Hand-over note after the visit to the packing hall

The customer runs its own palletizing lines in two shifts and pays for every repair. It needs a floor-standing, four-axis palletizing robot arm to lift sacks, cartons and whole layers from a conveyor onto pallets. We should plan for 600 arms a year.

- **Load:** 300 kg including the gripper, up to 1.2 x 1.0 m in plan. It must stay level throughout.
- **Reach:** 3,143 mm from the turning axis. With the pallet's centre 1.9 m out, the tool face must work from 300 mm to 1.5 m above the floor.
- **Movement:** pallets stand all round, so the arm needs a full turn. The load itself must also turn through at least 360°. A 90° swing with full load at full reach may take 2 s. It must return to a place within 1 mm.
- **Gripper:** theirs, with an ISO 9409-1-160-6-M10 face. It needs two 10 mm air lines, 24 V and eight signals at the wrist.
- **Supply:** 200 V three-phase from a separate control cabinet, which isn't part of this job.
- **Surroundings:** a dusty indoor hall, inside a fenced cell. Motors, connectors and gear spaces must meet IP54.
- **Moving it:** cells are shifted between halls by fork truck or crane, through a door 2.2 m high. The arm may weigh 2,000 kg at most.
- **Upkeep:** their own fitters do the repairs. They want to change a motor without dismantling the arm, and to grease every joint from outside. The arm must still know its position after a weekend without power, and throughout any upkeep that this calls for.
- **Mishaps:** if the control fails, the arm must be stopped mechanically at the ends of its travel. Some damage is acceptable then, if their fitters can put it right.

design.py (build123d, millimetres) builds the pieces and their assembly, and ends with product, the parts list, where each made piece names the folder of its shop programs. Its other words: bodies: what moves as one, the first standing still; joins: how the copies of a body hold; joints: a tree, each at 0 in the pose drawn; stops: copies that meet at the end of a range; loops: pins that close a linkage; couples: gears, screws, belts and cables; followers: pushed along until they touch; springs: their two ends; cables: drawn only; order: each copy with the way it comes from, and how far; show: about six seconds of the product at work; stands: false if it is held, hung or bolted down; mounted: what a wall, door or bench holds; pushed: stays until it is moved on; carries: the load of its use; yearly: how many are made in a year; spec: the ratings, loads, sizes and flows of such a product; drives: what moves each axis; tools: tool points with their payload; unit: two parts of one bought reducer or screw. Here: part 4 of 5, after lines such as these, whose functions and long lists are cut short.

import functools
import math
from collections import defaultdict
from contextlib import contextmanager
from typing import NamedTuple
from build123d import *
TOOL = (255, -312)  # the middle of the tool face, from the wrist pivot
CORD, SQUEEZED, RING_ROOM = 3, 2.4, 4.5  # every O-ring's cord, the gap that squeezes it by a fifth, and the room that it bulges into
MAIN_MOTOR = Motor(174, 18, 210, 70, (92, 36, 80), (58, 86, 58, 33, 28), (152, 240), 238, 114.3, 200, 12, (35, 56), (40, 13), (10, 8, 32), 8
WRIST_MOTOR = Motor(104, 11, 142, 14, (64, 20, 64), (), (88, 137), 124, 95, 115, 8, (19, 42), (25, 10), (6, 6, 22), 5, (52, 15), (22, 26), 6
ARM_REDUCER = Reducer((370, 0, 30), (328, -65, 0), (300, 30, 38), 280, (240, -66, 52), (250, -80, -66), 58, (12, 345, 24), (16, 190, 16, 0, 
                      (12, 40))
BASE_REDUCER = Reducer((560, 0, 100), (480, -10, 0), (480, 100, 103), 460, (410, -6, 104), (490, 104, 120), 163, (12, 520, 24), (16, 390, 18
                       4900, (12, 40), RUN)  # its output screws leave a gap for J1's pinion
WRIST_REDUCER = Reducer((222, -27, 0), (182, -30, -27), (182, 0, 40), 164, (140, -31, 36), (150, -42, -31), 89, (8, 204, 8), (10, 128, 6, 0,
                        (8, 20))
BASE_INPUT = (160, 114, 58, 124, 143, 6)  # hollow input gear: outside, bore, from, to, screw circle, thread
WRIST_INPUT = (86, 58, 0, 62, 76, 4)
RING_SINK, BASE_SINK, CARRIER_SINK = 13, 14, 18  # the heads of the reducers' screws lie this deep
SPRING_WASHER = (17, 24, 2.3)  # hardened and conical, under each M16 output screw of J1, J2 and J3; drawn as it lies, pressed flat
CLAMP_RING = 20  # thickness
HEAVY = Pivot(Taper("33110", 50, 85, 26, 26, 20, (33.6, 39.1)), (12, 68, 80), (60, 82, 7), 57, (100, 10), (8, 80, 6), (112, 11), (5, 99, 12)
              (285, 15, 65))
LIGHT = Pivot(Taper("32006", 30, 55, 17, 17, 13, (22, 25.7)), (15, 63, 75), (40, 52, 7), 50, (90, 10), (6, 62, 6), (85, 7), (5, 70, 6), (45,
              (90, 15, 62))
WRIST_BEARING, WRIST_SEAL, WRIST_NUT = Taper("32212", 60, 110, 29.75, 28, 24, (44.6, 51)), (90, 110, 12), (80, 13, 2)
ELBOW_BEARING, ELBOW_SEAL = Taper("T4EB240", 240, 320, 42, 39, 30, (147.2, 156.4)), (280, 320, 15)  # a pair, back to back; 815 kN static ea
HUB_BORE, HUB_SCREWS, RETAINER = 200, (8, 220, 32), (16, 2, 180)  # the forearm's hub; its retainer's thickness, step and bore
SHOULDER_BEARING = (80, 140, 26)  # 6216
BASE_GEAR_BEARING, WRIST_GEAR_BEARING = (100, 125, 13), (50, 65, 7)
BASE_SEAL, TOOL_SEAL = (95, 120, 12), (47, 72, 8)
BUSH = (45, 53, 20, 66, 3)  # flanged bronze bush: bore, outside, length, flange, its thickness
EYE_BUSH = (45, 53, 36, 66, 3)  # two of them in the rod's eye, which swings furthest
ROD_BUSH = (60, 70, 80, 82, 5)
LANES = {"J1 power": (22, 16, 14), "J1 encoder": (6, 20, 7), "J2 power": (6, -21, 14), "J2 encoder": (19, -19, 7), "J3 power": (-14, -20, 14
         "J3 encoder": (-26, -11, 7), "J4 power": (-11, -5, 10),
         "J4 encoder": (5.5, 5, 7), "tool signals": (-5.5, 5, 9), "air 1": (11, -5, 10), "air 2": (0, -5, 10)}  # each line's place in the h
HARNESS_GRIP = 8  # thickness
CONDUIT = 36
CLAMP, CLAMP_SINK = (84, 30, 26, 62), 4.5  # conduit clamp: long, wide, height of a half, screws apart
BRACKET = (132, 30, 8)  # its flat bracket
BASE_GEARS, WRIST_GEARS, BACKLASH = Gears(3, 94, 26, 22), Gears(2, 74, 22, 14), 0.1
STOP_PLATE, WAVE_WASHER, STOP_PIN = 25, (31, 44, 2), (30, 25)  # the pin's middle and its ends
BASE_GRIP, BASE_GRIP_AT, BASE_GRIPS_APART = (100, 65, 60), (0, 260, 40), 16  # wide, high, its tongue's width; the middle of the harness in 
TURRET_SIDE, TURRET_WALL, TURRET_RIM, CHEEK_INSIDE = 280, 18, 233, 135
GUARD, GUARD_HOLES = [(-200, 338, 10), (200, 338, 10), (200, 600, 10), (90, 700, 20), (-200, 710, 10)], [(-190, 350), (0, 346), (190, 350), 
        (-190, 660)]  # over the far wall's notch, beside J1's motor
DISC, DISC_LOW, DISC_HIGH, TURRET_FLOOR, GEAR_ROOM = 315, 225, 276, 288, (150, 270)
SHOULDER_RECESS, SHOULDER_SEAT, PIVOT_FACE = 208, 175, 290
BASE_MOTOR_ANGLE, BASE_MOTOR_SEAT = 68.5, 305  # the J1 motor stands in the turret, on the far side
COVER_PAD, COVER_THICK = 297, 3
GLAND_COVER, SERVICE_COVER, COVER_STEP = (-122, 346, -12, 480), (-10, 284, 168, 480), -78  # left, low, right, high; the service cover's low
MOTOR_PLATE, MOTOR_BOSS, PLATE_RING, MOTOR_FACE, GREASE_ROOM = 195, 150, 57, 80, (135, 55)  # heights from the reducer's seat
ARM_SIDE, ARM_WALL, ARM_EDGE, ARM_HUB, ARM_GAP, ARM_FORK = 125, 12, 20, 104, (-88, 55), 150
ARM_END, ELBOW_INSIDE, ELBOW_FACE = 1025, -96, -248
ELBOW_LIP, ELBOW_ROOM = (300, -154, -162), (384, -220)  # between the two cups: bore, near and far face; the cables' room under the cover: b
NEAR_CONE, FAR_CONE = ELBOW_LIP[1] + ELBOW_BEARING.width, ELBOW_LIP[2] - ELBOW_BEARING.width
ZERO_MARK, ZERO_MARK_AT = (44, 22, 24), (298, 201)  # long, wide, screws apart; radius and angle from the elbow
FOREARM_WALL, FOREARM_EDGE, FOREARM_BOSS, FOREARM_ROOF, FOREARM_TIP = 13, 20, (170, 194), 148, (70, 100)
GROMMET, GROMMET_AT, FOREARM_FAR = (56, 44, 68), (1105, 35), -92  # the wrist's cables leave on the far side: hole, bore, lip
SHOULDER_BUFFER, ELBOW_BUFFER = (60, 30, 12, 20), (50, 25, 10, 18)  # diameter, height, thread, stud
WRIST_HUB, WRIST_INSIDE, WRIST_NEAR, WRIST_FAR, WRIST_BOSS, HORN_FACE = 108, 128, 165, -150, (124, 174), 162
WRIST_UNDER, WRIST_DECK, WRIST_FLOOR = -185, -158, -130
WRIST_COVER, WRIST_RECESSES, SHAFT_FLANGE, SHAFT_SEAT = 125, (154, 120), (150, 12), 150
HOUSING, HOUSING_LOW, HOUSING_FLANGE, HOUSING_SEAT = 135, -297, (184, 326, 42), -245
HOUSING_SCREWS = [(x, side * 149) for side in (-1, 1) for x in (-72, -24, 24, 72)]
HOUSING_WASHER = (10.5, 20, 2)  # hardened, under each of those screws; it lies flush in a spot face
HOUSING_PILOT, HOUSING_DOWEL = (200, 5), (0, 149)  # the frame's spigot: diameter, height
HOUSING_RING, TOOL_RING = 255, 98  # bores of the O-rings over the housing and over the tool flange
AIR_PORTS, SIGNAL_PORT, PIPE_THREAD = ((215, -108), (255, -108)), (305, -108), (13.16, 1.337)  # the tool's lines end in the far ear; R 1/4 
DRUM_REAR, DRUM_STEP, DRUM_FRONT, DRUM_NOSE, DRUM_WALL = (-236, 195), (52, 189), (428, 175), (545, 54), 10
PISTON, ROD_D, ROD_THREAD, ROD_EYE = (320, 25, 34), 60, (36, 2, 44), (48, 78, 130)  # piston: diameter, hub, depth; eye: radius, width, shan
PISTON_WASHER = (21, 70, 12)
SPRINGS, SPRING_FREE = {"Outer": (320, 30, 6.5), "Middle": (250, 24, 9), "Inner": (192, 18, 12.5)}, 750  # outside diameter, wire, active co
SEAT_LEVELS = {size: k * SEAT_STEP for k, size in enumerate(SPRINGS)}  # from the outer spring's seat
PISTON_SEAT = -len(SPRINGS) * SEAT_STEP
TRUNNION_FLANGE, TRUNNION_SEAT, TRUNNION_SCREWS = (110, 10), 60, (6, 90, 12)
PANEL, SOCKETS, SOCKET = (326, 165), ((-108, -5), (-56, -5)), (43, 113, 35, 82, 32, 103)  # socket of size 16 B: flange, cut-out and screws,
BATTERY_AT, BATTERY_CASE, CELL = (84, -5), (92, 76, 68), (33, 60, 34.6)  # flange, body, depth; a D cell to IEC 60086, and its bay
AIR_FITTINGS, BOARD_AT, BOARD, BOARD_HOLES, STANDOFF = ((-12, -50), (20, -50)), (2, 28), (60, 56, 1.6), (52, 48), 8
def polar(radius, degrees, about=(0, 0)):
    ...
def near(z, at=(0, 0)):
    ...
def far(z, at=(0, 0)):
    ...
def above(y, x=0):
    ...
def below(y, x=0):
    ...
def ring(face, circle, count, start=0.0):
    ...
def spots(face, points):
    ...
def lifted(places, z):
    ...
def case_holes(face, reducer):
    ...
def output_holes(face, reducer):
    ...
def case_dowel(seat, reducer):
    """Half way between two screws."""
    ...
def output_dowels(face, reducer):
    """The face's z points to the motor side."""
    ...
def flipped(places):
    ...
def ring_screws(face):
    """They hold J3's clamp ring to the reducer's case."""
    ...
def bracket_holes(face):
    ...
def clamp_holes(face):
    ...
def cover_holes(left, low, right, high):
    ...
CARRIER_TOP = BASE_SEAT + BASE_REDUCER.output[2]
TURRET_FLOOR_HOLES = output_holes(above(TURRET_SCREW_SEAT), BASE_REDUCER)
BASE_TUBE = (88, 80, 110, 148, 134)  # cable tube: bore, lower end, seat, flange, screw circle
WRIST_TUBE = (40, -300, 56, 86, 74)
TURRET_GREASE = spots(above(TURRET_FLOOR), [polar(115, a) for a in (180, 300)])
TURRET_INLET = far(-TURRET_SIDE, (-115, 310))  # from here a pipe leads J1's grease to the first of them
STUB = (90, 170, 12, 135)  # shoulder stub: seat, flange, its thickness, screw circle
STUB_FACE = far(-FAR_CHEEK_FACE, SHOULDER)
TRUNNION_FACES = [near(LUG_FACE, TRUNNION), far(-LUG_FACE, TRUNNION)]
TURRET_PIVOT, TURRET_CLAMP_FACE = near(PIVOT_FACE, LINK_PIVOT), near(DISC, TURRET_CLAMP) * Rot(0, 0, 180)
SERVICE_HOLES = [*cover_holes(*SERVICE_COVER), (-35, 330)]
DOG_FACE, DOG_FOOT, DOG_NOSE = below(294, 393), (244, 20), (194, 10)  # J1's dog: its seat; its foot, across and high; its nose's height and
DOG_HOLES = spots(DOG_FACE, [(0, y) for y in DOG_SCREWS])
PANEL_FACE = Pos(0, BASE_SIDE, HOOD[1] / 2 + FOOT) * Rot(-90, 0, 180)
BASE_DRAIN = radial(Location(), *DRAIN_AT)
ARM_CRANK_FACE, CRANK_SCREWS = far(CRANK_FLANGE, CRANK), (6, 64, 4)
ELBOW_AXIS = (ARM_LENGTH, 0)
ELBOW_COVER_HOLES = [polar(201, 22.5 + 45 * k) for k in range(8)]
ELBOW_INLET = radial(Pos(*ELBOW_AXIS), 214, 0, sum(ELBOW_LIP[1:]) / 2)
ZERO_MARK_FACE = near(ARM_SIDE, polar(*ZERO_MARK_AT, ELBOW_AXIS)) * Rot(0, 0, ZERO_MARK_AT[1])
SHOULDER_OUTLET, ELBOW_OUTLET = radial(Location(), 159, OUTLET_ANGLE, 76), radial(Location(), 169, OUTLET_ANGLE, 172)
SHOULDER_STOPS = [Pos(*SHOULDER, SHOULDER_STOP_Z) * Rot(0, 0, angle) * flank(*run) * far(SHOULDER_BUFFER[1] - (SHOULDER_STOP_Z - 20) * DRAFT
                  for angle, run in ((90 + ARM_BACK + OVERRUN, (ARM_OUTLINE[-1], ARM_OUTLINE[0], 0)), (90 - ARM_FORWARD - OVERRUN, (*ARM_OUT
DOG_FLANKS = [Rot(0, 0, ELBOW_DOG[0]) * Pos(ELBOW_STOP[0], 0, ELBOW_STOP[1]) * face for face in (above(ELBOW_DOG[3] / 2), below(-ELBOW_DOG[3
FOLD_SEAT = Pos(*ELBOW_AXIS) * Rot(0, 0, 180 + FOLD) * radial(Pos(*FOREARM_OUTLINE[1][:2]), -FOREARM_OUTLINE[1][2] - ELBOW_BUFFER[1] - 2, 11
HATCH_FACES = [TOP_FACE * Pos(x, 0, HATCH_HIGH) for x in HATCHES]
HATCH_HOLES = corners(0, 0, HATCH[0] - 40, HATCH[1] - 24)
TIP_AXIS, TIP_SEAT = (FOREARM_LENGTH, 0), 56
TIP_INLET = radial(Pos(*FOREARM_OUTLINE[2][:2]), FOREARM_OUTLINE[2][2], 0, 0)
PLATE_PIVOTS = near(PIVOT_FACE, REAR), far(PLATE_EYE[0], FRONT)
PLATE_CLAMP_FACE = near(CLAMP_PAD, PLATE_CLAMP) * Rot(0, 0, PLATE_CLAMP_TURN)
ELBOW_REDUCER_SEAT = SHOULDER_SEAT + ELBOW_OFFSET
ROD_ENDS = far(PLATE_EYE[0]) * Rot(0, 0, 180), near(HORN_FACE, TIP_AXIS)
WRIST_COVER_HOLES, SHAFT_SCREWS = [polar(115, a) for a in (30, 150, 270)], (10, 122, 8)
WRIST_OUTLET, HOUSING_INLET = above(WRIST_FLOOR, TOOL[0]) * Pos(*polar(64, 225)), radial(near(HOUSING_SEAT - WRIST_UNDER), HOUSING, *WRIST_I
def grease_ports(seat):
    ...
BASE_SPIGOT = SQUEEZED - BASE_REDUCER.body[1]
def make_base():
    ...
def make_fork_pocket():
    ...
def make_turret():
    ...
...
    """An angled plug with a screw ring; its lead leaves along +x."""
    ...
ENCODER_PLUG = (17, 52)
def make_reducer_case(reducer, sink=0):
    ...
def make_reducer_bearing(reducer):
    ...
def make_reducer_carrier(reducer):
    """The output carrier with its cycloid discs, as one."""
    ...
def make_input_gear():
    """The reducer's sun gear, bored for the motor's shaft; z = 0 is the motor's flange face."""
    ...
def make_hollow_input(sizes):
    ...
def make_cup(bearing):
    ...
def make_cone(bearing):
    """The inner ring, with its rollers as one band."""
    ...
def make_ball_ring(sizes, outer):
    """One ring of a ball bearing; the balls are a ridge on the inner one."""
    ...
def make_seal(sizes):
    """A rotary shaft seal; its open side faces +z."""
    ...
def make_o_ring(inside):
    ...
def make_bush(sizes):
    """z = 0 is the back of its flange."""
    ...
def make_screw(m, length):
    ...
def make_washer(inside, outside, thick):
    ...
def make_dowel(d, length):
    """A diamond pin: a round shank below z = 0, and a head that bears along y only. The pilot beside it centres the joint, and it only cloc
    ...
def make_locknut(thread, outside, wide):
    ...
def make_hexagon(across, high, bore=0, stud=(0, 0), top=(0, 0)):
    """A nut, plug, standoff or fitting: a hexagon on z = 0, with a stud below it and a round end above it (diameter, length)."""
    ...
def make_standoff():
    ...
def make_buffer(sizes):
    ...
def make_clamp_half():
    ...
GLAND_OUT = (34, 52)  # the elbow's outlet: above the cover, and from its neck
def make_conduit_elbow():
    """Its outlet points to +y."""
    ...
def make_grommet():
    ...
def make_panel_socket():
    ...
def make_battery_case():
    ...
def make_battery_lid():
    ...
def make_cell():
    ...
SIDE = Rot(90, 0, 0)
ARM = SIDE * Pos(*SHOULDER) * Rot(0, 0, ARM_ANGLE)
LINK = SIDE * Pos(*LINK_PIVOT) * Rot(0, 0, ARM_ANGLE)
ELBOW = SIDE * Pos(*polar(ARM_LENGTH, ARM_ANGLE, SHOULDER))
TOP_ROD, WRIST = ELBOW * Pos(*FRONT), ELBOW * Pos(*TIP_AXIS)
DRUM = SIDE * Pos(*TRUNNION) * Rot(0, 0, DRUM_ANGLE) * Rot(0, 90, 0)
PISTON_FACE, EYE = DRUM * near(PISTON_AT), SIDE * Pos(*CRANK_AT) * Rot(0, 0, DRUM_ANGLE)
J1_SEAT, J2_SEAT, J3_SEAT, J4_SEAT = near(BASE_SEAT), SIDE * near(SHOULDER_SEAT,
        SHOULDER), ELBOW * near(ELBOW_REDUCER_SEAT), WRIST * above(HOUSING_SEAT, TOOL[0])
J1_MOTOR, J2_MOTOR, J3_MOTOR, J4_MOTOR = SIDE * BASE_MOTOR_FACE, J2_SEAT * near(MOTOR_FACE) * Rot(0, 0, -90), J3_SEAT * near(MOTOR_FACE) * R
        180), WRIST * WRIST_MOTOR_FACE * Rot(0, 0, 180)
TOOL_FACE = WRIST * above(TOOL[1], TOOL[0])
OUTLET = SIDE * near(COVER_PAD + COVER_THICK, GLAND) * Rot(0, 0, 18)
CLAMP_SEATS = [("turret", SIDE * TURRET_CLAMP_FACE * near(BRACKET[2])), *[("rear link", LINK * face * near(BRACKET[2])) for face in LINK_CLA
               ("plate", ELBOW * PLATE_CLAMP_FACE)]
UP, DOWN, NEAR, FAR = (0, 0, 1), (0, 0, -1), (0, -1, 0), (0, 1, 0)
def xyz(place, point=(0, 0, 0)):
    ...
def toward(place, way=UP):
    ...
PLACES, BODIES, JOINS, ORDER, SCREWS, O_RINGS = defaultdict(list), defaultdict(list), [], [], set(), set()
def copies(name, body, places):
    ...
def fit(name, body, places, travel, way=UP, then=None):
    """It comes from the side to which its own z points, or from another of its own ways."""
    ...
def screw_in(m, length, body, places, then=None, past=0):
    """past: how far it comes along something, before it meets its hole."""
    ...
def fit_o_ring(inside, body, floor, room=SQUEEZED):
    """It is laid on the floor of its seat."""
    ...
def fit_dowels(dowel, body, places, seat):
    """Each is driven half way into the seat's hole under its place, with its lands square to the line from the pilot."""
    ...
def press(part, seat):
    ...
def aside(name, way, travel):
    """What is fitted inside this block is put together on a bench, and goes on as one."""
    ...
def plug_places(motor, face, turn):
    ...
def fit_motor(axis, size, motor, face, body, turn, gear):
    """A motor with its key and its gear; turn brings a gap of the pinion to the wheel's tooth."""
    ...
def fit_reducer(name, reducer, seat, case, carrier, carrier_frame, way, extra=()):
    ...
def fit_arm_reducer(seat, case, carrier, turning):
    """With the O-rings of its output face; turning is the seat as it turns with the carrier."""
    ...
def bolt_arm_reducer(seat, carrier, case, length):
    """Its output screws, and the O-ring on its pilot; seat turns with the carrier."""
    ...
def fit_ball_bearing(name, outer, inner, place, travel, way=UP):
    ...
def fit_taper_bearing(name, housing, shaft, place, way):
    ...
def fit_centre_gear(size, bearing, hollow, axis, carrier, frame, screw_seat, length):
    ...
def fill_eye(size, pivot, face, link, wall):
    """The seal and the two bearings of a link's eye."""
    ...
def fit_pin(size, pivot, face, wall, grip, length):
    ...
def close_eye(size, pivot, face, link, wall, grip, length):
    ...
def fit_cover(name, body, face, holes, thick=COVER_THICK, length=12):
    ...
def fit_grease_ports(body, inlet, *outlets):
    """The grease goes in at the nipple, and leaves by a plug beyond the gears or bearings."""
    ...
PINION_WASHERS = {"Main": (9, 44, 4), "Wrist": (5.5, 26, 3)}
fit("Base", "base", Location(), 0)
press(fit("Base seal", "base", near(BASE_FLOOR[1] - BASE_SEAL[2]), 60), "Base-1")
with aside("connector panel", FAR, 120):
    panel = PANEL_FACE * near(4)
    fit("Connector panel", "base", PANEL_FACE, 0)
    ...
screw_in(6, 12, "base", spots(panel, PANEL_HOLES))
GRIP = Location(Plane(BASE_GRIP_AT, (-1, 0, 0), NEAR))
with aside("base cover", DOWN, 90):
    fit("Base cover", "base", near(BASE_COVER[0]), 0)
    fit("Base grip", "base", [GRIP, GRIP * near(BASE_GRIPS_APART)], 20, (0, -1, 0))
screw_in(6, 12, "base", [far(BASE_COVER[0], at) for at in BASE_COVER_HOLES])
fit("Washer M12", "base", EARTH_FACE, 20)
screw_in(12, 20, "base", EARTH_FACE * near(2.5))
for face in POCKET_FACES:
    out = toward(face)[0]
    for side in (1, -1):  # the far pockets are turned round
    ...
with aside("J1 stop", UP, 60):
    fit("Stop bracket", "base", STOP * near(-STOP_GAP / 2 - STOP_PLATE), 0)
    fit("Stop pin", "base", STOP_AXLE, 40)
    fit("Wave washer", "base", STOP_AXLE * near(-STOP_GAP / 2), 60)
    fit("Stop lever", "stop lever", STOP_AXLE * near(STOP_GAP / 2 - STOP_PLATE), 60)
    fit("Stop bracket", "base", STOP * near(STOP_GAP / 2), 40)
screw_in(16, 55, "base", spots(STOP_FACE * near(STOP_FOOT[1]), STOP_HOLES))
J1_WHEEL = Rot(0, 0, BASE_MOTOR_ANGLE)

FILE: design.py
fit_o_ring(BASE_REDUCER.body[0] - 2 * CORD, "base", J1_SEAT * near(-BASE_SPIGOT))
fit_dowels(BASE_REDUCER.dowel, "base", case_dowel(J1_SEAT, BASE_REDUCER), "Base-1")
with aside("J1 reducer", UP, 200):  # its dowel is pressed on the bench, with an anvil under the carrier
    fit_reducer("Base reducer", BASE_REDUCER, J1_SEAT, "base", "turret", J1_SEAT, UP, copies("Base reducer input", "J1 centre gear", J1_SEAT * J1_WHEEL))
    fit_dowels(BASE_REDUCER.dowel, "turret", output_dowels(near(CARRIER_TOP), BASE_REDUCER), "Base reducer carrier-1")
screw_in(12, 110, "base", case_holes(J1_SEAT * near(BASE_REDUCER.flange[2] - BASE_SINK), BASE_REDUCER))
fit_centre_gear("Base", BASE_GEAR_BEARING, BASE_INPUT, "J1", "turret", near(BASE_WHEEL_LOW) * J1_WHEEL, 2 * BASE_GEAR_BEARING[2] + 3 - 6.5, 35)
# Flange sealant on the carrier's face rings the gear room and the pinion's bay, and each screw; it is not drawn
with aside("turret", UP, 200):
    fit("Turret", "turret", SIDE, 0)
    fit("Stop dog", "turret", SIDE * DOG_FACE * Location(Plane((-STOP_PLATE / 2, 0, 0), (0, 1, 0), (1, 0, 0))), 100, (0, 1, 0))
    screw_in(16, 40, "turret", [SIDE * p for p in lifted(DOG_HOLES, DOG_FOOT[1])])
    for seat in SHOULDER_STOPS:
        fit("Shoulder buffer", "turret", SIDE * seat, 25)
fit("Spring washer", "turret", [SIDE * p for p in TURRET_FLOOR_HOLES], 25)
screw_in(16, 80, "turret", [SIDE * p for p in lifted(TURRET_FLOOR_HOLES, SPRING_WASHER[2])])
press(fit_o_ring(BASE_TUBE[2], "turret", near(TURRET_FLOOR - RING_ROOM), RING_ROOM), "Turret-1")
fit("Base tube", "turret", Location(), 240)
screw_in(6, 16, "turret", ring(near(TURRET_FLOOR + 6), BASE_TUBE[4], 4, 22.5))
press(fit("Harness grip", "turret", near(TURRET_FLOOR - HARNESS_GRIP), 40), "Base tube-1")
GREASE_PIPE = [SIDE * TURRET_GREASE[0], SIDE * TURRET_INLET * far(-TURRET_WALL)]
for end in GREASE_PIPE:
    fit("Grease fitting", "turret", end, 12)
fit_grease_ports("turret", SIDE * TURRET_INLET, SIDE * TURRET_GREASE[1])
fit("Drain plug", "base", BASE_DRAIN, 12)
fit_motor("J1", "Main", MAIN_MOTOR, J1_MOTOR, "turret", BASE_MOTOR_ANGLE + 180 + 180 / BASE_GEARS.pinion, "Base pinion")

# ---------------------------------------------------------------- J2
with aside("lower arm", UP, 650):
    fit("Lower arm", "lower arm", ARM, 0)
    press(fit_ball_bearing("Shoulder bearing", "lower arm", "turret", ARM * near(2 - ARM_SIDE), 50, DOWN)[:1], "Lower arm-1")
    fit("Elbow buffer", "lower arm", ARM * FOLD_SEAT, 25)
    fit("Drain plug", "lower arm", ARM * SHOULDER_OUTLET, 12)
fit_dowels(ARM_REDUCER.dowel, "turret", case_dowel(J2_SEAT, ARM_REDUCER), "Turret-1")
fit_dowels(ARM_REDUCER.dowel, "lower arm", output_dowels(ARM * near(SHOULDER_SEAT + ARM_REDUCER.output[1]), ARM_REDUCER), "Lower arm-1")
with aside("J2 reducer", NEAR, 200):
    fit_arm_reducer(J2_SEAT, "turret", "lower arm", ARM * near(SHOULDER_SEAT))
bolt_arm_reducer(ARM * near(SHOULDER_SEAT), "lower arm", "turret", 140)
fit("Shoulder stub", "turret", SIDE * STUB_FACE, 110)
screw_in(12, 30, "turret", ring(SIDE * STUB_FACE * near(STUB[2]), STUB[3], 6))
fit("Motor plate", "turret", J2_SEAT, 100)
screw_in(12, 65, "turret", case_holes(J2_SEAT * near(PLATE_RING - RING_SINK), ARM_REDUCER))
fit_grease_ports("turret", *[J2_SEAT * p for p in grease_ports(0)])
fit_motor("J2", "Main", MAIN_MOTOR, J2_MOTOR, "turret", 0, "Input gear")

# ---------------------------------------------------------------- balancer
# A press holds the piston in while the eye is screwed on; the eye then rests on the rod's bush, and carries the springs' 15 kN. To pin or unpin the eye, the arm
# stands upright and a 5 mm spacer lies under it. The order shows neither press nor spacer, and leaves the arm as it stands
with aside("balancer", toward(DRUM, DOWN), 900):
    fit("Balancer drum", "drum", DRUM, 0)
    press(fit("Rod bush", "drum", DRUM * near(DRUM_NOSE[0]), 100), "Balancer drum-1")
    for face in DRUM_TRUNNIONS:
        press(fit("Pivot bush", "drum", DRUM * face, 50), "Balancer drum-1")
    for size in SPRINGS:
        fit(f"{size} spring", "drum", PISTON_FACE * near(PISTON_SEAT + SEAT_LEVELS[size]), 720, DOWN)
    with aside("piston and rod", toward(DRUM, DOWN), 950):
        fit("Balancer rod", "balancer rod", PISTON_FACE, 0)
        fit("Piston", "balancer rod", PISTON_FACE, 40, DOWN)
        fit("Piston washer", "balancer rod", PISTON_FACE * far(-PISTON[1]), 20)
        screw_in(20, 40, "balancer rod", PISTON_FACE * far(-PISTON[1] - PISTON_WASHER[2]))
    with aside("rod eye", toward(DRUM), 70):
        fit("Rod eye", "balancer rod", EYE, 0)
        for face in (near(ROD_EYE[1] / 2), far(-ROD_EYE[1] / 2)):
            press(fit("Eye bush", "balancer rod", EYE * face, 50), "Rod eye-1")
    fit_cover("Drum cover", "drum", DRUM * far(DRUM_REAR[0]), DRUM_COVER_HOLES)
for face in TRUNNION_FACES:
    fit("Trunnion pin", "turret", SIDE * face, 110)
    screw_in(TRUNNION_SCREWS[0], 20, "turret", ring(SIDE * face * near(TRUNNION_FLANGE[1] - 3), *TRUNNION_SCREWS[1:]))
    fit_grease_ports("turret", SIDE * face * near(TRUNNION_FLANGE[1]))
fit("Crank pin", "lower arm", ARM * ARM_CRANK_FACE, 240)
screw_in(CRANK_SCREWS[0], 20, "lower arm", ring(ARM * ARM_CRANK_FACE * near(8), *CRANK_SCREWS[1:]))
fit_grease_ports("lower arm", ARM * ARM_CRANK_FACE * near(8))

# ---------------------------------------------------------------- elbow and J3
# The seals of the elbow and of the wrist pivot have their lips outward: fresh grease drives the old through the bearings and out under them
for cup in (near(ELBOW_LIP[1], ELBOW_AXIS), far(ELBOW_LIP[2], ELBOW_AXIS)):
    press(fit_taper_bearing("Elbow bearing", "lower arm", "forearm", ARM * cup, toward(ARM * cup))[:1], "Lower arm-1")
    press(fit("Elbow seal", "lower arm", ARM * cup * near(ELBOW_BEARING.width), 40), "Lower arm-1")
fit_grease_ports("lower arm", ARM * ELBOW_INLET)
with aside("forearm", NEAR, 420):
    fit("Forearm", "forearm", ELBOW, 0)
    fit("Elbow collar", "forearm", ELBOW * far(FOREARM_FAR), 130)
    for face in DOG_FLANKS:
        fit("Elbow buffer", "forearm", ELBOW * face, 25)
    fit_grease_ports("forearm", ELBOW * TIP_INLET)
    fit("Drain plug", "forearm", ELBOW * ELBOW_OUTLET, 12)
    for face in (WRIST * near(TIP_SEAT), WRIST * far(-TIP_SEAT)):
        press(fit_taper_bearing("Wrist bearing", "forearm", "wrist", face, toward(face))[:1], "Forearm-1")
        press(fit("Wrist seal", "forearm", face * near(FOREARM_TIP[1] - TIP_SEAT - WRIST_SEAL[2]), 30), "Forearm-1")
fit("Elbow retainer", "forearm", ELBOW * far(FAR_CONE), 60)
screw_in(HUB_SCREWS[0], 30, "forearm", ring(ELBOW * far(FAR_CONE) * near(RETAINER[0] - HUB_SCREWS[0]), *HUB_SCREWS[1:]))
fit_cover("Elbow cover", "lower arm", ARM * far(ELBOW_FACE, ELBOW_AXIS), ELBOW_COVER_HOLES)
fit_dowels(ARM_REDUCER.dowel, "forearm", output_dowels(J3_SEAT * near(ARM_REDUCER.output[1]), ARM_REDUCER), "Forearm-1")
with aside("J3 reducer", NEAR, 120):
    fit_arm_reducer(J3_SEAT, "plate", "forearm", J3_SEAT)
    fit("Clamp ring", "plate", J3_SEAT * near(-CLAMP_RING), 100, DOWN)
    screw_in(6, 30, "plate", flipped(ring_screws(J3_SEAT * near(-CLAMP_RING))))
bolt_arm_reducer(J3_SEAT, "forearm", "plate", 150)  # two diameters of thread, in aluminium
fit_dowels(ARM_REDUCER.dowel, "plate", case_dowel(J3_SEAT * near(ARM_REDUCER.flange[2]), ARM_REDUCER), "Arm reducer case-2")
fit("Triangular plate", "plate", ELBOW, 150)
screw_in(12, 65, "plate", case_holes(J3_SEAT * near(PLATE_RING - RING_SINK), ARM_REDUCER))
fit_grease_ports("plate", *[ELBOW * p for p in grease_ports(ELBOW_REDUCER_SEAT)])
fit_motor("J3", "Main", MAIN_MOTOR, J3_MOTOR, "plate", 0, "Input gear")

# ---------------------------------------------------------------- rear link
LINK_ENDS = ((LINK * near(PIVOT_FACE), SIDE * TURRET_PIVOT, "turret"), (LINK * near(PIVOT_FACE, ELBOW_AXIS), ELBOW * PLATE_PIVOTS[0], "plate"))
for _, face, wall in LINK_ENDS:
    fit_pin("Link", HEAVY, face, wall, HEAVY.flange[1], 25)
with aside("rear link", NEAR, 110):
    fit("Rear link", "rear link", LINK, 0)
    for eye, _, wall in LINK_ENDS:
        fill_eye("Link", HEAVY, eye, "rear link", wall)
for eye, _, wall in LINK_ENDS:
    close_eye("Link", HEAVY, eye, "rear link", wall, HEAVY.cap[1], 20)

# ---------------------------------------------------------------- wrist pivot and top rod
fit("Wrist frame", "wrist", WRIST, 350, (1, 0, 0))
fit("Wrist shaft", "wrist", WRIST * far(0), 360, DOWN)
screw_in(SHAFT_SCREWS[0], 30, "wrist", ring(WRIST * near(SHAFT_SEAT + SHAFT_FLANGE[1]), *SHAFT_SCREWS[1:]))
fit("Wrist sleeve", "wrist", WRIST * far(0), 110)
fit("Wrist locknut", "wrist", WRIST * far(-SLEEVE_END), 40)
for face in (near(WRIST_BOSS[1]), far(-WRIST_BOSS[1])):
    fit_cover("Wrist cover", "wrist", WRIST * face, WRIST_COVER_HOLES, 4, 16)
ROD_EYES = ((TOP_ROD * ROD_ENDS[0], "plate"), (TOP_ROD * ROD_ENDS[1], "wrist"))
with aside("top rod", UP, 250):
    fit("Top rod", "top rod", TOP_ROD, 0)
    for eye, wall in ROD_EYES:
        fill_eye("Rod", LIGHT, eye, "top rod", wall)
for eye, wall in ROD_EYES:
    fit_pin("Rod", LIGHT, eye, wall, LIGHT.flange[1] - 6, 16)
    close_eye("Rod", LIGHT, eye, "top rod", wall, LIGHT.cap[1] - 4.5, 12)

# ---------------------------------------------------------------- J4
fit_o_ring(HOUSING_RING, "wrist", WRIST * below(WRIST_UNDER + SQUEEZED, TOOL[0]))
GEARBOX = WRIST * above(WRIST_UNDER, TOOL[0])
fit_dowels(WRIST_REDUCER.dowel, "wrist", GEARBOX * far(0, HOUSING_DOWEL) * Rot(0, 0, 90), "Wrist frame-1")
with aside("J4 gearbox", DOWN, 100):
    fit("Wrist housing", "wrist", GEARBOX, 0)
    fit_o_ring(WRIST_REDUCER.pilot[0] - 2 * CORD, "wrist", J4_SEAT * far(WRIST_REDUCER.pilot[2] + SQUEEZED))
    fit_dowels(WRIST_REDUCER.dowel, "wrist", flipped(case_dowel(J4_SEAT, WRIST_REDUCER)), "Wrist housing-1")
    with aside("J4 reducer", DOWN, 200):
        fit_reducer("Wrist reducer", WRIST_REDUCER, J4_SEAT, "wrist", "flange", J4_SEAT, DOWN, copies("Wrist reducer input", "J4 centre gear", J4_SEAT))
        press(fit_o_ring(WRIST_REDUCER.pilot[0] - 2 * CORD, "wrist", J4_SEAT, RING_ROOM), "Wrist reducer case-1")
    screw_in(8, 45, "wrist", case_holes(J4_SEAT * far(WRIST_REDUCER.flange[1]), WRIST_REDUCER))
    fit_centre_gear("Wrist", WRIST_GEAR_BEARING, WRIST_INPUT, "J4", "wrist", WRIST * above(WRIST_WHEEL_LOW, TOOL[0]), 2 * WRIST_GEAR_BEARING[2] + 3, 25)
HOUSING_HEADS = spots(WRIST * below(WRIST_UNDER - HOUSING_FLANGE[2], TOOL[0]), HOUSING_SCREWS)
fit("Washer M10", "wrist", lifted(HOUSING_HEADS, -HOUSING_WASHER[2]), 20)
screw_in(10, 60, "wrist", HOUSING_HEADS)
press(fit_o_ring(WRIST_TUBE[2], "wrist", WRIST * above(WRIST_FLOOR - RING_ROOM, TOOL[0]), RING_ROOM), "Wrist frame-1")
fit("Wrist tube", "wrist", WRIST * above(0, TOOL[0]), 190)
screw_in(5, 16, "wrist", ring(WRIST * above(WRIST_FLOOR + 5, TOOL[0]), WRIST_TUBE[4], 3, 180))
fit_o_ring(TOOL_RING, "flange", J4_SEAT * far(WRIST_REDUCER.output[1] + SQUEEZED))
fit_dowels(WRIST_REDUCER.dowel, "flange", flipped(output_dowels(J4_SEAT * near(WRIST_REDUCER.output[1]), WRIST_REDUCER)), "Wrist reducer carrier-1")
with aside("tool flange", DOWN, 60):
    fit("Tool flange", "flange", TOOL_FACE, 0)
    press(fit("Tool seal", "flange", TOOL_FACE * near(TOOL_HEIGHT - TOOL_SEAL[2]), 30), "Tool flange-1")
screw_in(10, 30, "flange", output_holes(TOOL_FACE * far(11), WRIST_REDUCER))
fit_grease_ports("wrist", GEARBOX * HOUSING_INLET, WRIST * WRIST_OUTLET)
fit("Air fitting", "wrist", [WRIST * far(WRIST_FAR, at) for at in AIR_PORTS], 20)
fit("Air fitting", "wrist", spots(WRIST * near(-WRIST_INSIDE), AIR_PORTS), 20)
fit("Cable gland", "wrist", WRIST * far(WRIST_FAR, SIGNAL_PORT), 20)
fit("Tool socket", "wrist", WRIST * near(-WRIST_INSIDE, SIGNAL_PORT), 20)
fit_motor("J4", "Wrist", WRIST_MOTOR, J4_MOTOR, "wrist", 180 / WRIST_GEARS.pinion, "Wrist pinion")

# ---------------------------------------------------------------- plugs, cable clamps and the last covers
PLUGS = {}

for axis, size, motor, face, body, turn in (("J1", "Main", MAIN_MOTOR, J1_MOTOR, "turret", (0, 90)), ("J2", "Main", MAIN_MOTOR, J2_MOTOR, "turret", (0, -90)),
                                            ("J3", "Main", MAIN_MOTOR, J3_MOTOR, "plate", (90, 90)), ("J4", "Wrist", WRIST_MOTOR, J4_MOTOR, "wrist", (90, 90))):
    power, encoder = plug_places(motor, face, turn)
    fit(f"{size} power plug", body, power, 15)
    fit("Encoder plug", body, encoder, 45 if motor.hood else 12)
    PLUGS[axis] = [(body, xyz(place, (1.1 * d, 0, out)), toward(place, (-1, 0, 0))) for place, (d, out) in ((power, motor.plug), (encoder, ENCODER_PLUG))]
for body, seat in CLAMP_SEATS:
    if body != "plate":
        fit("Clamp bracket", body, seat * near(-BRACKET[2]), 30)
        screw_in(8, 16, body, bracket_holes(seat))
    fit("Clamp half", body, seat, 40)
    fit("Clamp half", body, seat * far(2 * CLAMP[2]), 40, DOWN)
    screw_in(6, 55, body, clamp_holes(seat * near(2 * CLAMP[2] - CLAMP_SINK)))
with aside("gland cover", NEAR, 50):
    fit("Gland cover", "turret", SIDE * near(COVER_PAD), 0)
    fit("Conduit elbow", "turret", OUTLET, 30)
    fit("Elbow nut", "turret", OUTLET * far(-COVER_THICK), 20)
screw_in(6, 12, "turret", spots(SIDE * near(COVER_PAD + COVER_THICK), cover_holes(*GLAND_COVER)))
fit_cover("Service cover", "turret", SIDE * near(COVER_PAD), SERVICE_HOLES)
fit("Motor guard", "turret", SIDE * near(-TURRET_SIDE - COVER_THICK), 40, DOWN)
screw_in(6, 12, "turret", [SIDE * far(-TURRET_SIDE - COVER_THICK, at) for at in GUARD_HOLES])
for face in HATCH_FACES:
    fit_cover("Forearm hatch", "forearm", ELBOW * face, HATCH_HOLES, length=16)
fit("Zero mark", "lower arm", ARM * ZERO_MARK_FACE, 20)
screw_in(4, 8, "lower arm", ring(ARM * ZERO_MARK_FACE * near(COVER_THICK), ZERO_MARK[2], 2))
fit("Grommet", "forearm", ELBOW * far(FOREARM_FAR, GROMMET_AT), 30)


# ================================================================ cables
# Ties hold the harness at the arms' windows and hatches; they are not drawn
def via(body, point, way, frame=Location()):
    return body, xyz(frame, point), toward(frame, Vector(way).normalized())


def station(body, point, way, across, frame=Location()):
    """A place that a bundle passes: z along it, x across it."""
    return body, frame * Location(Plane(point, across, way))


def lane(stations, u, v):
    return [(body, xyz(place, (u, v, 0)), toward(place)) for body, place in stations]


def cable(d, points, finish="black rubber"):
    return {"d": d, "finish": finish, "through": [list(point) for point in points]}


def from_panel(at, depth=12):
    return [via("base", (*at, 4 - depth), DOWN, PANEL_FACE)]


def through_clamp(k, way):
    body, seat = CLAMP_SEATS[k]
    return [via(body, (0, way * y, CLAMP[2]), (0, way, 0), seat) for y in (-CLAMP[1] / 2, CLAMP[1] / 2)]


ALONG = (1, 0, 0)
LOOP, LOOP_AT = 80, (80, -70)  # between its two grips the harness is 0.95 m long, and makes a loop inside the base: J1's half turn twists it 190 degrees a metre
J1_RUN = [("base", GRIP * near(-1)), ("base", GRIP * near(BASE_GRIPS_APART + HARNESS_GRIP + 1)), station("base", (90, 90, 42), (0.65, -0.75, 0), (-0.75, -0.65, 0)),
          *[station("base", (*polar(LOOP, a, LOOP_AT), 42), (*polar(1, a - 90), 0), (*polar(1, a + 180), 0)) for a in (0, -90, -180)],
          station("base", (0, 0, 112), UP, ALONG), *[station("turret", (0, 0, z), UP, ALONG) for z in (TURRET_FLOOR - HARNESS_GRIP - 1, TURRET_FLOOR)]]
WRIST_RUN = [station("turret", (95, 30, 375), (1, 0.25, 0), DOWN), station("turret", (290, 67, 385), (1, 0, 0.35), (0.35, 0, -1)),
             station("turret", (385, 67, 480), (0.3, 0, 1), (1, 0, -0.3)),
             station("lower arm", (125, -8, -62), (1, 0, 0.1), (0, -1, 0), ARM), station("lower arm", (260, -6, -40), ALONG, (0, -1, 0), ARM),
             station("lower arm", (700, 0, -60), (1, 0, -0.25), (0, -1, 0), ARM),
             station("lower arm", (1012, 0, -205), (1, 0, -0.8), (0, -1, 0), ARM), station("lower arm", (1075, 0, -234), ALONG, (0, -1, 0), ARM),
             station("lower arm", (1140, 0, -234), ALONG, (0, -1, 0), ARM), station("lower arm", (1212, 0, -150), UP, (0, -1, 0), ARM),
             station("forearm", (*polar(114, 50), -10), (*polar(1, 50), 0.1), (*polar(1, -40), 0), ELBOW), station("forearm", (320, 152, 0), ALONG, (0, -1, 0), ELBOW),
             station("forearm", (1010, 52, 15), (1, -0.15, 0), (-0.15, -1, 0), ELBOW),
             station("forearm", (*GROMMET_AT, FOREARM_FAR + 14), DOWN, (0, -1, 0), ELBOW),
             station("forearm", (*GROMMET_AT, FOREARM_FAR - 8), DOWN, (0, -1, 0), ELBOW),
             station("forearm", (-75, 20, -228), (1, -0.1, -0.1), (0, -1, 0), WRIST), station("wrist", (85, -12, -232), (1, -0.15, 0.1), (0, -1, 0), WRIST),
             station("wrist", (195, -24, -135), (0.35, 0, 1), (0, -1, 0), WRIST)]
POWER, SIGNAL = SOCKETS[1], SOCKETS[0]


def harness(name, start, end, beyond=(), finish="black rubber"):
    """A line from the panel up through J1, and along the stations beyond it."""
    u, v, d = LANES[name]
    return cable(d, start + lane([*J1_RUN, *beyond], u, v) + end, finish)


def into_the_ear(port, out):
    """out: where the line ends, from the ear's outer face."""
    return [via("wrist", (port[0] - 42, port[1] + 14, WRIST_FAR - 74), (1, -0.45, 0.1), WRIST), via("wrist", (*port, WRIST_FAR - 28), UP, WRIST),
            via("wrist", (*port, WRIST_FAR - out), UP, WRIST)]


def pin_of(socket, u, v):
    return from_panel((socket[0] + u, socket[1] + v))


CONDUIT_RUN = [via("turret", (0, GLAND_OUT[1] - 15, GLAND_OUT[0]), (0, 1, 0), OUTLET), via("turret", (-112, -345, 552), (-0.75, -0.1, 0.7)),
               *through_clamp(0, -1), via("turret", (-136, -432, 785), (0.05, -0.75, 1)),
               via("rear link", (-215, -535, 895), (-1, -0.25, 0.4)), via("rear link", (-395, -470, 950), (-1, 0.55, 0.45)), *through_clamp(1, -1),
               *through_clamp(2, -1),
               via("rear link", (-955, -480, 1590), (-0.35, -0.5, 1)), via("plate", (-903, -505, 1755), (0.75, 0.4, 0.7)), *through_clamp(3, -1),
               via("plate", (0, -30, CLAMP[2]), (0, -1, 0), ELBOW * PLATE_CLAMP_FACE)]


def in_the_conduit(aside, up):
    """From the elbow's neck to the conduit's end. aside: its place in the neck; up: toward the robot, in the conduit."""
    return [via("turret", (aside, -5, -14), (0, 0.15, 1), OUTLET), *[(body, [x, y + up, z], way) for body, (x, y, z), way in CONDUIT_RUN]]


BOARD_IN, BOARD_OUT, POLES = (20, 0), (-20, 0), ((1, "red plastic"), (-1, "black plastic"))  # the board's two plugs

# Electrics. The controller stands in a cabinet of its own; its two cables end at the panel's sockets.
#   200 V three-phase servo power from the cabinet's breaker and amplifiers, 38 A a main axis (95 A for a second) and 7 A at J4 (20 A): power socket > one cable a motor
#   (4 x 6 mm2; J4 4 x 1 mm2), whose earth core bonds the motor and the link that it is screwed to. At 0.79 N m an ampere, a main motor's back EMF is 188 V at J3's full speed.
#   90 V DC brake rail, 0.4 A a brake, from the cabinet's brake relay: a pair in each motor's power cable.
#   The stop buttons open the amplifiers' contactors and drop all four brakes.
#   5 V encoder rail, 0.3 A an encoder, and serial data: signal socket > one shielded cable an encoder.
#   6 V back-up rail, under 1 mA, from four D cells: battery case > the battery board's fuse and diode > signal socket > a pair in each encoder cable.
#   24 V user rail, 1 A, with 8 inputs and outputs: signal socket > tool socket on the wrist. Two air lines, 6 bar: bulkheads > fittings beside it.
#   The tool's own lines go on from there down J4's tube. The earth bolt bonds the base, on a bare spot face.
CABLES = [
    harness("J1 power", pin_of(POWER, -8, -20), [via("turret", (85, 24, 335), (1, 0.2, 0)), via("turret", (195, 95, 352), (0.4, 1, 0.3)), PLUGS["J1"][0]]),
    harness("J1 encoder", pin_of(SIGNAL, -8, -20),
            [via("turret", (70, 40, 322), (1, 0.3, 0)), via("turret", (176, 110, 330), (0.1, 1, 0.1)), via("turret", (176, 228, 470), (0, 0.1, 1)),
             via("turret", (170, 232, 560), UP), PLUGS["J1"][1]]),
    harness("J2 power", pin_of(POWER, 8, -20), [via("turret", (28, -90, 368), (0.3, -1, 0.3)), via("turret", (66, -222, 408), (0.25, -1, 0.25)),
                                                via("turret", (138, -287.5, 426), ALONG), via("turret", (255, -289, 427), ALONG),
                                                via("turret", (372, -360, 440), (0.55, -1, 0.1)), PLUGS["J2"][0]]),
    harness("J2 encoder", pin_of(SIGNAL, 8, -20), [via("turret", (45, -85, 380), (0.3, -1, 0.4)), via("turret", (82, -235, 428), (0.25, -1, 0.2)),
            via("turret", (138, -288, 439), ALONG), via("turret", (255, -290, 442), (1, 0, 0.05)),
                                                   via("turret", (350, -380, 468), (0.1, -1, 0.2)), via("turret", (338, -515, 492), (0, -1, 0.15)),
                                                   PLUGS["J2"][1]]),
    harness("J3 power", pin_of(POWER, -8, 0), [via("turret", (-38, -105, 392), (-0.2, -1, 0.4)), *in_the_conduit(4, -3.5),
                                               via("plate", (-688, -385, 1660), (0.25, -0.35, -1)),
                                               via("plate", (-660, -470, 1505), (0.3, -0.6, -1)), via("plate", (-600, -560, 1452), (1, -0.55, 0.1)),
                                               PLUGS["J3"][0]]),
    harness("J3 encoder", pin_of(SIGNAL, -8, 0), [via("turret", (-52, -100, 396), (-0.2, -1, 0.4)), *in_the_conduit(-8, 7.5),
                                                  via("plate", (-699, -384, 1657), (0.25, -0.35, -1)),
                                                  via("plate", (-668, -485, 1495), (0.3, -0.7, -1)), via("plate", (-550, -625, 1462), (1, -0.5, 0.3)),
                                                  PLUGS["J3"][1]]),
    cable(CONDUIT, CONDUIT_RUN),
    cable(6, [via("turret", (0, 0, 4), UP, GREASE_PIPE[0]), via("turret", (0, 0, 15), UP, GREASE_PIPE[0]), via("turret", (-115, 42, 340), FAR),
              via("turret", (0, 0, 18), DOWN, GREASE_PIPE[1]), via("turret", (0, 0, 4), DOWN, GREASE_PIPE[1])], "black plastic"),  # J1's grease pipe
    harness("J4 power", pin_of(POWER, 8, 0), [PLUGS["J4"][0]], WRIST_RUN),
    harness("J4 encoder", pin_of(SIGNAL, 8, 0), [PLUGS["J4"][1]], WRIST_RUN),
    harness("tool signals", pin_of(SIGNAL, 0, 18), into_the_ear(SIGNAL_PORT, -14), WRIST_RUN[:-1]),
    harness("air 1", from_panel(AIR_FITTINGS[0], 16), into_the_ear(AIR_PORTS[0], 4), WRIST_RUN[:-1], "black plastic"),
    harness("air 2", from_panel(AIR_FITTINGS[1], 16), into_the_ear(AIR_PORTS[1], 4), WRIST_RUN[:-1], "black plastic"),
    *[cable(1.6, [via("base", (BATTERY_AT[0] - 2 * k, BATTERY_AT[1] + 20, 13 - BATTERY_CASE[2]), DOWN, PANEL_FACE),
                  via("base", (BOARD_IN[0], BOARD_IN[1] + 1.25 * k, BOARD[2] + 7), DOWN, BOARD_FACE)], colour) for k, colour in POLES],
    *[cable(1.6, [via("base", (BOARD_OUT[0], BOARD_OUT[1] + 1.25 * k, BOARD[2] + 7), UP, BOARD_FACE),
                  via("base", (SIGNAL[0] - 3 * k, SIGNAL[1] + 26, -8), UP, PANEL_FACE)], colour) for k, colour in POLES],
]

if __name__ == "__main__":
    assembly = Compound(children=[
        *[place * make_base() for place in PLACES["Base"]],  # Base
        *[place * make_seal(BASE_SEAL) for place in PLACES["Base seal"]],  # Base seal
        *[place * make_connector_panel() for place in PLACES["Connector panel"]],  # Connector panel
        *[place * make_panel_socket() for place in PLACES["Panel socket"]],  # Panel socket
        *[place * make_battery_case() for place in PLACES["Battery case"]],  # Battery case
        *[place * make_cell() for place in PLACES["Cell"]],  # Cell
        *[place * make_battery_lid() for place in PLACES["Battery lid"]],  # Battery lid
        *[place * make_hexagon(24, 6, 10, (20, 16), (18, 12)) for place in PLACES["Air bulkhead"]],  # Air bulkhead
        *[place * make_hexagon(24, 3, 20) for place in PLACES["Bulkhead nut"]],  # Bulkhead nut
        *[place * make_standoff() for place in PLACES["Standoff"]],  # Standoff
        *[place * make_battery_board() for place in PLACES["Battery board"]],  # Battery board
        *[place * make_base_grip() for place in PLACES["Base grip"]],  # Base grip
        *[place * make_base_cover() for place in PLACES["Base cover"]],  # Base cover
        *[place * make_washer(13, 24, 2.5) for place in PLACES["Washer M12"]],  # Washer M12
        *[place * make_fork_pocket() for place in PLACES["Fork pocket"]],  # Fork pocket
        *[place * make_stop_bracket() for place in PLACES["Stop bracket"]],  # Stop bracket
        *[place * make_stop_pin() for place in PLACES["Stop pin"]],  # Stop pin
        *[place * make_stop_lever() for place in PLACES["Stop lever"]],  # Stop lever
        *[place * make_washer(*WAVE_WASHER) for place in PLACES["Wave washer"]],  # Wave washer
        *[place * make_o_ring(474) for place in PLACES["O-ring 474x3"]],  # O-ring 474x3
        *[place * make_dowel(*ARM_REDUCER.dowel) for place in PLACES["Dowel 12x40"]],  # Dowel 12x40
        *[place * make_hollow_input(BASE_INPUT) for place in PLACES["Base reducer input"]],  # Base reducer input
        *[place * make_reducer_case(BASE_REDUCER, BASE_SINK) for place in PLACES["Base reducer case"]],  # Base reducer case
        *[place * make_reducer_bearing(BASE_REDUCER) for place in PLACES["Base reducer bearing"]],  # Base reducer bearing
        *[place * make_reducer_carrier(BASE_REDUCER) for place in PLACES["Base reducer carrier"]],  # Base reducer carrier
        *[place * make_base_wheel() for place in PLACES["Base wheel"]],  # Base wheel
        *[place * make_ball_ring(BASE_GEAR_BEARING, True) for place in PLACES["Base wheel bearing outer ring"]],  # Base wheel bearing outer ring
        *[place * make_ball_ring(BASE_GEAR_BEARING, False) for place in PLACES["Base wheel bearing inner ring"]],  # Base wheel bearing inner ring
        *[place * make_turret() for place in PLACES["Turret"]],  # Turret
        *[place * make_stop_dog() for place in PLACES["Stop dog"]],  # Stop dog
        *[place * make_buffer(SHOULDER_BUFFER) for place in PLACES["Shoulder buffer"]],  # Shoulder buffer
        *[place * make_washer(*SPRING_WASHER) for place in PLACES["Spring washer"]],  # Spring washer
        *[place * make_o_ring(110) for place in PLACES["O-ring 110x3"]],  # O-ring 110x3
        *[place * make_base_tube() for place in PLACES["Base tube"]],  # Base tube
        *[place * make_harness_grip() for place in PLACES["Harness grip"]],  # Harness grip
        *[place * make_hexagon(12, 5, 6, (10, 8), (11, 8)) for place in PLACES["Grease fitting"]],  # Grease fitting
        *[place * make_hexagon(11, 4, 2, (10, 6), (6.5, 7)) for place in PLACES["Grease nipple"]],  # Grease nipple
        *[place * make_hexagon(14, 5, stud=(10, 8)) for place in PLACES["Drain plug"]],  # Drain plug
        *[place * make_o_ring(108) for place in PLACES["O-ring 108x3"]],  # O-ring 108x3
        *[place * make_motor_housing(MAIN_MOTOR) for place in PLACES["Main motor housing"]],  # Main motor housing
        *[place * make_motor_stator(MAIN_MOTOR) for place in PLACES["Main motor stator"]],  # Main motor stator
        *[place * make_motor_brake(MAIN_MOTOR) for place in PLACES["Main motor brake"]],  # Main motor brake
        *[place * make_motor_end_cover(MAIN_MOTOR) for place in PLACES["Main motor end cover"]],  # Main motor end cover
        *[place * make_encoder(MAIN_MOTOR) for place in PLACES["Main motor encoder"]],  # Main motor encoder
        *[place * make_motor_bearing(MAIN_MOTOR) for place in PLACES["Main motor bearing"]],  # Main motor bearing
        *[place * make_motor_rotor(MAIN_MOTOR) for place in PLACES["Main motor rotor"]],  # Main motor rotor
        *[place * make_key(MAIN_MOTOR) for place in PLACES["Main motor key"]],  # Main motor key
        *[place * make_base_pinion() for place in PLACES["Base pinion"]],  # Base pinion
        *[place * make_washer(*PINION_WASHERS["Main"]) for place in PLACES["Main pinion washer"]],  # Main pinion washer
        *[place * make_lower_arm() for place in PLACES["Lower arm"]],  # Lower arm
        *[place * make_ball_ring(SHOULDER_BEARING, True) for place in PLACES["Shoulder bearing outer ring"]],  # Shoulder bearing outer ring
        *[place * make_ball_ring(SHOULDER_BEARING, False) for place in PLACES["Shoulder bearing inner ring"]],  # Shoulder bearing inner ring
        *[place * make_buffer(ELBOW_BUFFER) for place in PLACES["Elbow buffer"]],  # Elbow buffer
        *[place * make_reducer_case(ARM_REDUCER) for place in PLACES["Arm reducer case"]],  # Arm reducer case
        *[place * make_reducer_bearing(ARM_REDUCER) for place in PLACES["Arm reducer bearing"]],  # Arm reducer bearing
        *[place * make_reducer_carrier(ARM_REDUCER) for place in PLACES["Arm reducer carrier"]],  # Arm reducer carrier
        *[place * make_o_ring(160) for place in PLACES["O-ring 160x3"]],  # O-ring 160x3
        *[place * make_o_ring(236) for place in PLACES["O-ring 236x3"]],  # O-ring 236x3
        *[place * make_o_ring(294) for place in PLACES["O-ring 294x3"]],  # O-ring 294x3

        *[place * make_shoulder_stub() for place in PLACES["Shoulder stub"]],  # Shoulder stub
        *[place * make_motor_plate() for place in PLACES["Motor plate"]],  # Motor plate
        *[place * make_input_gear() for place in PLACES["Input gear"]],  # Input gear
        *[place * make_balancer_drum() for place in PLACES["Balancer drum"]],  # Balancer drum
        *[place * make_bush(ROD_BUSH) for place in PLACES["Rod bush"]],  # Rod bush
        *[place * make_bush(BUSH) for place in PLACES["Pivot bush"]],  # Pivot bush
        *[place * make_outer_spring() for place in PLACES["Outer spring"]],  # Outer spring
        *[place * make_middle_spring() for place in PLACES["Middle spring"]],  # Middle spring
        *[place * make_inner_spring() for place in PLACES["Inner spring"]],  # Inner spring
        *[place * make_balancer_rod() for place in PLACES["Balancer rod"]],  # Balancer rod
        *[place * make_piston() for place in PLACES["Piston"]],  # Piston
        *[place * make_washer(*PISTON_WASHER) for place in PLACES["Piston washer"]],  # Piston washer
        *[place * make_rod_eye() for place in PLACES["Rod eye"]],  # Rod eye
        *[place * make_bush(EYE_BUSH) for place in PLACES["Eye bush"]],  # Eye bush
        *[place * make_drum_cover() for place in PLACES["Drum cover"]],  # Drum cover
        *[place * make_trunnion_pin() for place in PLACES["Trunnion pin"]],  # Trunnion pin
        *[place * make_crank_pin() for place in PLACES["Crank pin"]],  # Crank pin
        *[place * make_cup(ELBOW_BEARING) for place in PLACES["Elbow bearing cup"]],  # Elbow bearing cup
        *[place * make_cone(ELBOW_BEARING) for place in PLACES["Elbow bearing cone"]],  # Elbow bearing cone
        *[place * make_seal(ELBOW_SEAL) for place in PLACES["Elbow seal"]],  # Elbow seal
        *[place * make_forearm() for place in PLACES["Forearm"]],  # Forearm
        *[place * make_elbow_collar() for place in PLACES["Elbow collar"]],  # Elbow collar
        *[place * make_cup(WRIST_BEARING) for place in PLACES["Wrist bearing cup"]],  # Wrist bearing cup
        *[place * make_cone(WRIST_BEARING) for place in PLACES["Wrist bearing cone"]],  # Wrist bearing cone
        *[place * make_seal(WRIST_SEAL) for place in PLACES["Wrist seal"]],  # Wrist seal
        *[place * make_elbow_retainer() for place in PLACES["Elbow retainer"]],  # Elbow retainer
        *[place * make_elbow_cover() for place in PLACES["Elbow cover"]],  # Elbow cover
        *[place * make_clamp_ring() for place in PLACES["Clamp ring"]],  # Clamp ring
        *[place * make_triangular_plate() for place in PLACES["Triangular plate"]],  # Triangular plate
        *[place * make_link_pin() for place in PLACES["Link pin"]],  # Link pin
        *[place * make_rear_link() for place in PLACES["Rear link"]],  # Rear link
        *[place * make_seal(HEAVY.seal) for place in PLACES["Link seal"]],  # Link seal
        *[place * make_cup(HEAVY.bearing) for place in PLACES["Link bearing cup"]],  # Link bearing cup
        *[place * make_cone(HEAVY.bearing) for place in PLACES["Link bearing cone"]],  # Link bearing cone
        *[place * make_link_spacer() for place in PLACES["Link spacer"]],  # Link spacer
        *[place * make_locknut(HEAVY.bearing.bore, *HEAVY.nut[:2]) for place in PLACES["Link locknut"]],  # Link locknut
        *[place * make_link_cap() for place in PLACES["Link cap"]],  # Link cap
        *[place * make_wrist_frame() for place in PLACES["Wrist frame"]],  # Wrist frame
        *[place * make_wrist_shaft() for place in PLACES["Wrist shaft"]],  # Wrist shaft
        *[place * make_wrist_sleeve() for place in PLACES["Wrist sleeve"]],  # Wrist sleeve
        *[place * make_locknut(WRIST_BEARING.bore, *WRIST_NUT[:2]) for place in PLACES["Wrist locknut"]],  # Wrist locknut
        *[place * make_wrist_cover() for place in PLACES["Wrist cover"]],  # Wrist cover
        *[place * make_top_rod() for place in PLACES["Top rod"]],  # Top rod
        *[place * make_seal(LIGHT.seal) for place in PLACES["Rod seal"]],  # Rod seal
        *[place * make_cup(LIGHT.bearing) for place in PLACES["Rod bearing cup"]],  # Rod bearing cup
        *[place * make_cone(LIGHT.bearing) for place in PLACES["Rod bearing cone"]],  # Rod bearing cone
        *[place * make_rod_spacer() for place in PLACES["Rod spacer"]],  # Rod spacer
        *[place * make_rod_pin() for place in PLACES["Rod pin"]],  # Rod pin
        *[place * make_locknut(LIGHT.bearing.bore, *LIGHT.nut[:2]) for place in PLACES["Rod locknut"]],  # Rod locknut
        *[place * make_rod_cap() for place in PLACES["Rod cap"]],  # Rod cap
        *[place * make_o_ring(255) for place in PLACES["O-ring 255x3"]],  # O-ring 255x3
        *[place * make_wrist_housing() for place in PLACES["Wrist housing"]],  # Wrist housing
        *[place * make_washer(*HOUSING_WASHER) for place in PLACES["Washer M10"]],  # Washer M10
        *[place * make_o_ring(176) for place in PLACES["O-ring 176x3"]],  # O-ring 176x3
        *[place * make_dowel(*WRIST_REDUCER.dowel) for place in PLACES["Dowel 8x20"]],  # Dowel 8x20
        *[place * make_hollow_input(WRIST_INPUT) for place in PLACES["Wrist reducer input"]],  # Wrist reducer input
        *[place * make_reducer_case(WRIST_REDUCER) for place in PLACES["Wrist reducer case"]],  # Wrist reducer case
        *[place * make_reducer_bearing(WRIST_REDUCER) for place in PLACES["Wrist reducer bearing"]],  # Wrist reducer bearing
        *[place * make_reducer_carrier(WRIST_REDUCER) for place in PLACES["Wrist reducer carrier"]],  # Wrist reducer carrier
        *[place * make_wrist_wheel() for place in PLACES["Wrist wheel"]],  # Wrist wheel
        *[place * make_ball_ring(WRIST_GEAR_BEARING, True) for place in PLACES["Wrist wheel bearing outer ring"]],  # Wrist wheel bearing outer ring
        *[place * make_ball_ring(WRIST_GEAR_BEARING, False) for place in PLACES["Wrist wheel bearing inner ring"]],  # Wrist wheel bearing inner ring
        *[place * make_o_ring(56) for place in PLACES["O-ring 56x3"]],  # O-ring 56x3
        *[place * make_wrist_tube() for place in PLACES["Wrist tube"]],  # Wrist tube
        *[place * make_o_ring(98) for place in PLACES["O-ring 98x3"]],  # O-ring 98x3
        *[place * make_tool_flange() for place in PLACES["Tool flange"]],  # Tool flange
        *[place * make_seal(TOOL_SEAL) for place in PLACES["Tool seal"]],  # Tool seal
        *[place * make_hexagon(17, 5.5, 10, (PIPE_THREAD[0], 7), (16.8, 18.5)) for place in PLACES["Air fitting"]],  # Air fitting
        *[place * make_hexagon(25, 6.5, 9, (20, 9), (24, 20.5)) for place in PLACES["Cable gland"]],  # Cable gland
        *[place * make_hexagon(25, 6, 14, (20, 8), (23, 20)) for place in PLACES["Tool socket"]],  # Tool socket
        *[place * make_o_ring(89) for place in PLACES["O-ring 89x3"]],  # O-ring 89x3
        *[place * make_motor_housing(WRIST_MOTOR) for place in PLACES["Wrist motor housing"]],  # Wrist motor housing
        *[place * make_motor_stator(WRIST_MOTOR) for place in PLACES["Wrist motor stator"]],  # Wrist motor stator
        *[place * make_motor_brake(WRIST_MOTOR) for place in PLACES["Wrist motor brake"]],  # Wrist motor brake
        *[place * make_motor_end_cover(WRIST_MOTOR) for place in PLACES["Wrist motor end cover"]],  # Wrist motor end cover
        *[place * make_encoder(WRIST_MOTOR) for place in PLACES["Wrist motor encoder"]],  # Wrist motor encoder
        *[place * make_motor_bearing(WRIST_MOTOR) for place in PLACES["Wrist motor bearing"]],  # Wrist motor bearing
        *[place * make_motor_rotor(WRIST_MOTOR) for place in PLACES["Wrist motor rotor"]],  # Wrist motor rotor
        *[place * make_key(WRIST_MOTOR) for place in PLACES["Wrist motor key"]],  # Wrist motor key
        *[place * make_wrist_pinion() for place in PLACES["Wrist pinion"]],  # Wrist pinion
        *[place * make_washer(*PINION_WASHERS["Wrist"]) for place in PLACES["Wrist pinion washer"]],  # Wrist pinion washer
        *[place * make_plug(*MAIN_MOTOR.plug, MAIN_MOTOR.plug[0] - 8, 8) for place in PLACES["Main power plug"]],  # Main power plug
        *[place * make_plug(*ENCODER_PLUG, 12, 6) for place in PLACES["Encoder plug"]],  # Encoder plug
        *[place * make_plug(*WRIST_MOTOR.plug, WRIST_MOTOR.plug[0] - 8, 8) for place in PLACES["Wrist power plug"]],  # Wrist power plug
        *[place * make_clamp_bracket() for place in PLACES["Clamp bracket"]],  # Clamp bracket
        *[place * make_clamp_half() for place in PLACES["Clamp half"]],  # Clamp half
        *[place * make_gland_cover() for place in PLACES["Gland cover"]],  # Gland cover
        *[place * make_conduit_elbow() for place in PLACES["Conduit elbow"]],  # Conduit elbow
        *[place * make_hexagon(46, 5, 40) for place in PLACES["Elbow nut"]],  # Elbow nut
        *[place * make_service_cover() for place in PLACES["Service cover"]],  # Service cover
        *[place * make_motor_guard() for place in PLACES["Motor guard"]],  # Motor guard
        *[place * make_forearm_hatch() for place in PLACES["Forearm hatch"]],  # Forearm hatch
        *[place * make_zero_mark() for place in PLACES["Zero mark"]],  # Zero mark
        *[place * make_grommet() for place in PLACES["Grommet"]],  # Grommet
        *[place * make_screw(3, 6) for place in PLACES["Screw M3x6"]],  # Screw M3x6
        *[place * make_screw(4, 8) for place in PLACES["Screw M4x8"]],  # Screw M4x8
        *[place * make_screw(4, 12) for place in PLACES["Screw M4x12"]],  # Screw M4x12
        *[place * make_screw(4, 25) for place in PLACES["Screw M4x25"]],  # Screw M4x25
        *[place * make_screw(5, 12) for place in PLACES["Screw M5x12"]],  # Screw M5x12
        *[place * make_screw(5, 16) for place in PLACES["Screw M5x16"]],  # Screw M5x16
        *[place * make_screw(5, 20) for place in PLACES["Screw M5x20"]],  # Screw M5x20
        *[place * make_screw(6, 12) for place in PLACES["Screw M6x12"]],  # Screw M6x12
        *[place * make_screw(6, 16) for place in PLACES["Screw M6x16"]],  # Screw M6x16
        *[place * make_screw(6, 20) for place in PLACES["Screw M6x20"]],  # Screw M6x20
        *[place * make_screw(6, 30) for place in PLACES["Screw M6x30"]],  # Screw M6x30
        *[place * make_screw(6, 35) for place in PLACES["Screw M6x35"]],  # Screw M6x35
        *[place * make_screw(6, 55) for place in PLACES["Screw M6x55"]],  # Screw M6x55
        *[place * make_screw(8, 16) for place in PLACES["Screw M8x16"]],  # Screw M8x16
        *[place * make_screw(8, 20) for place in PLACES["Screw M8x20"]],  # Screw M8x20
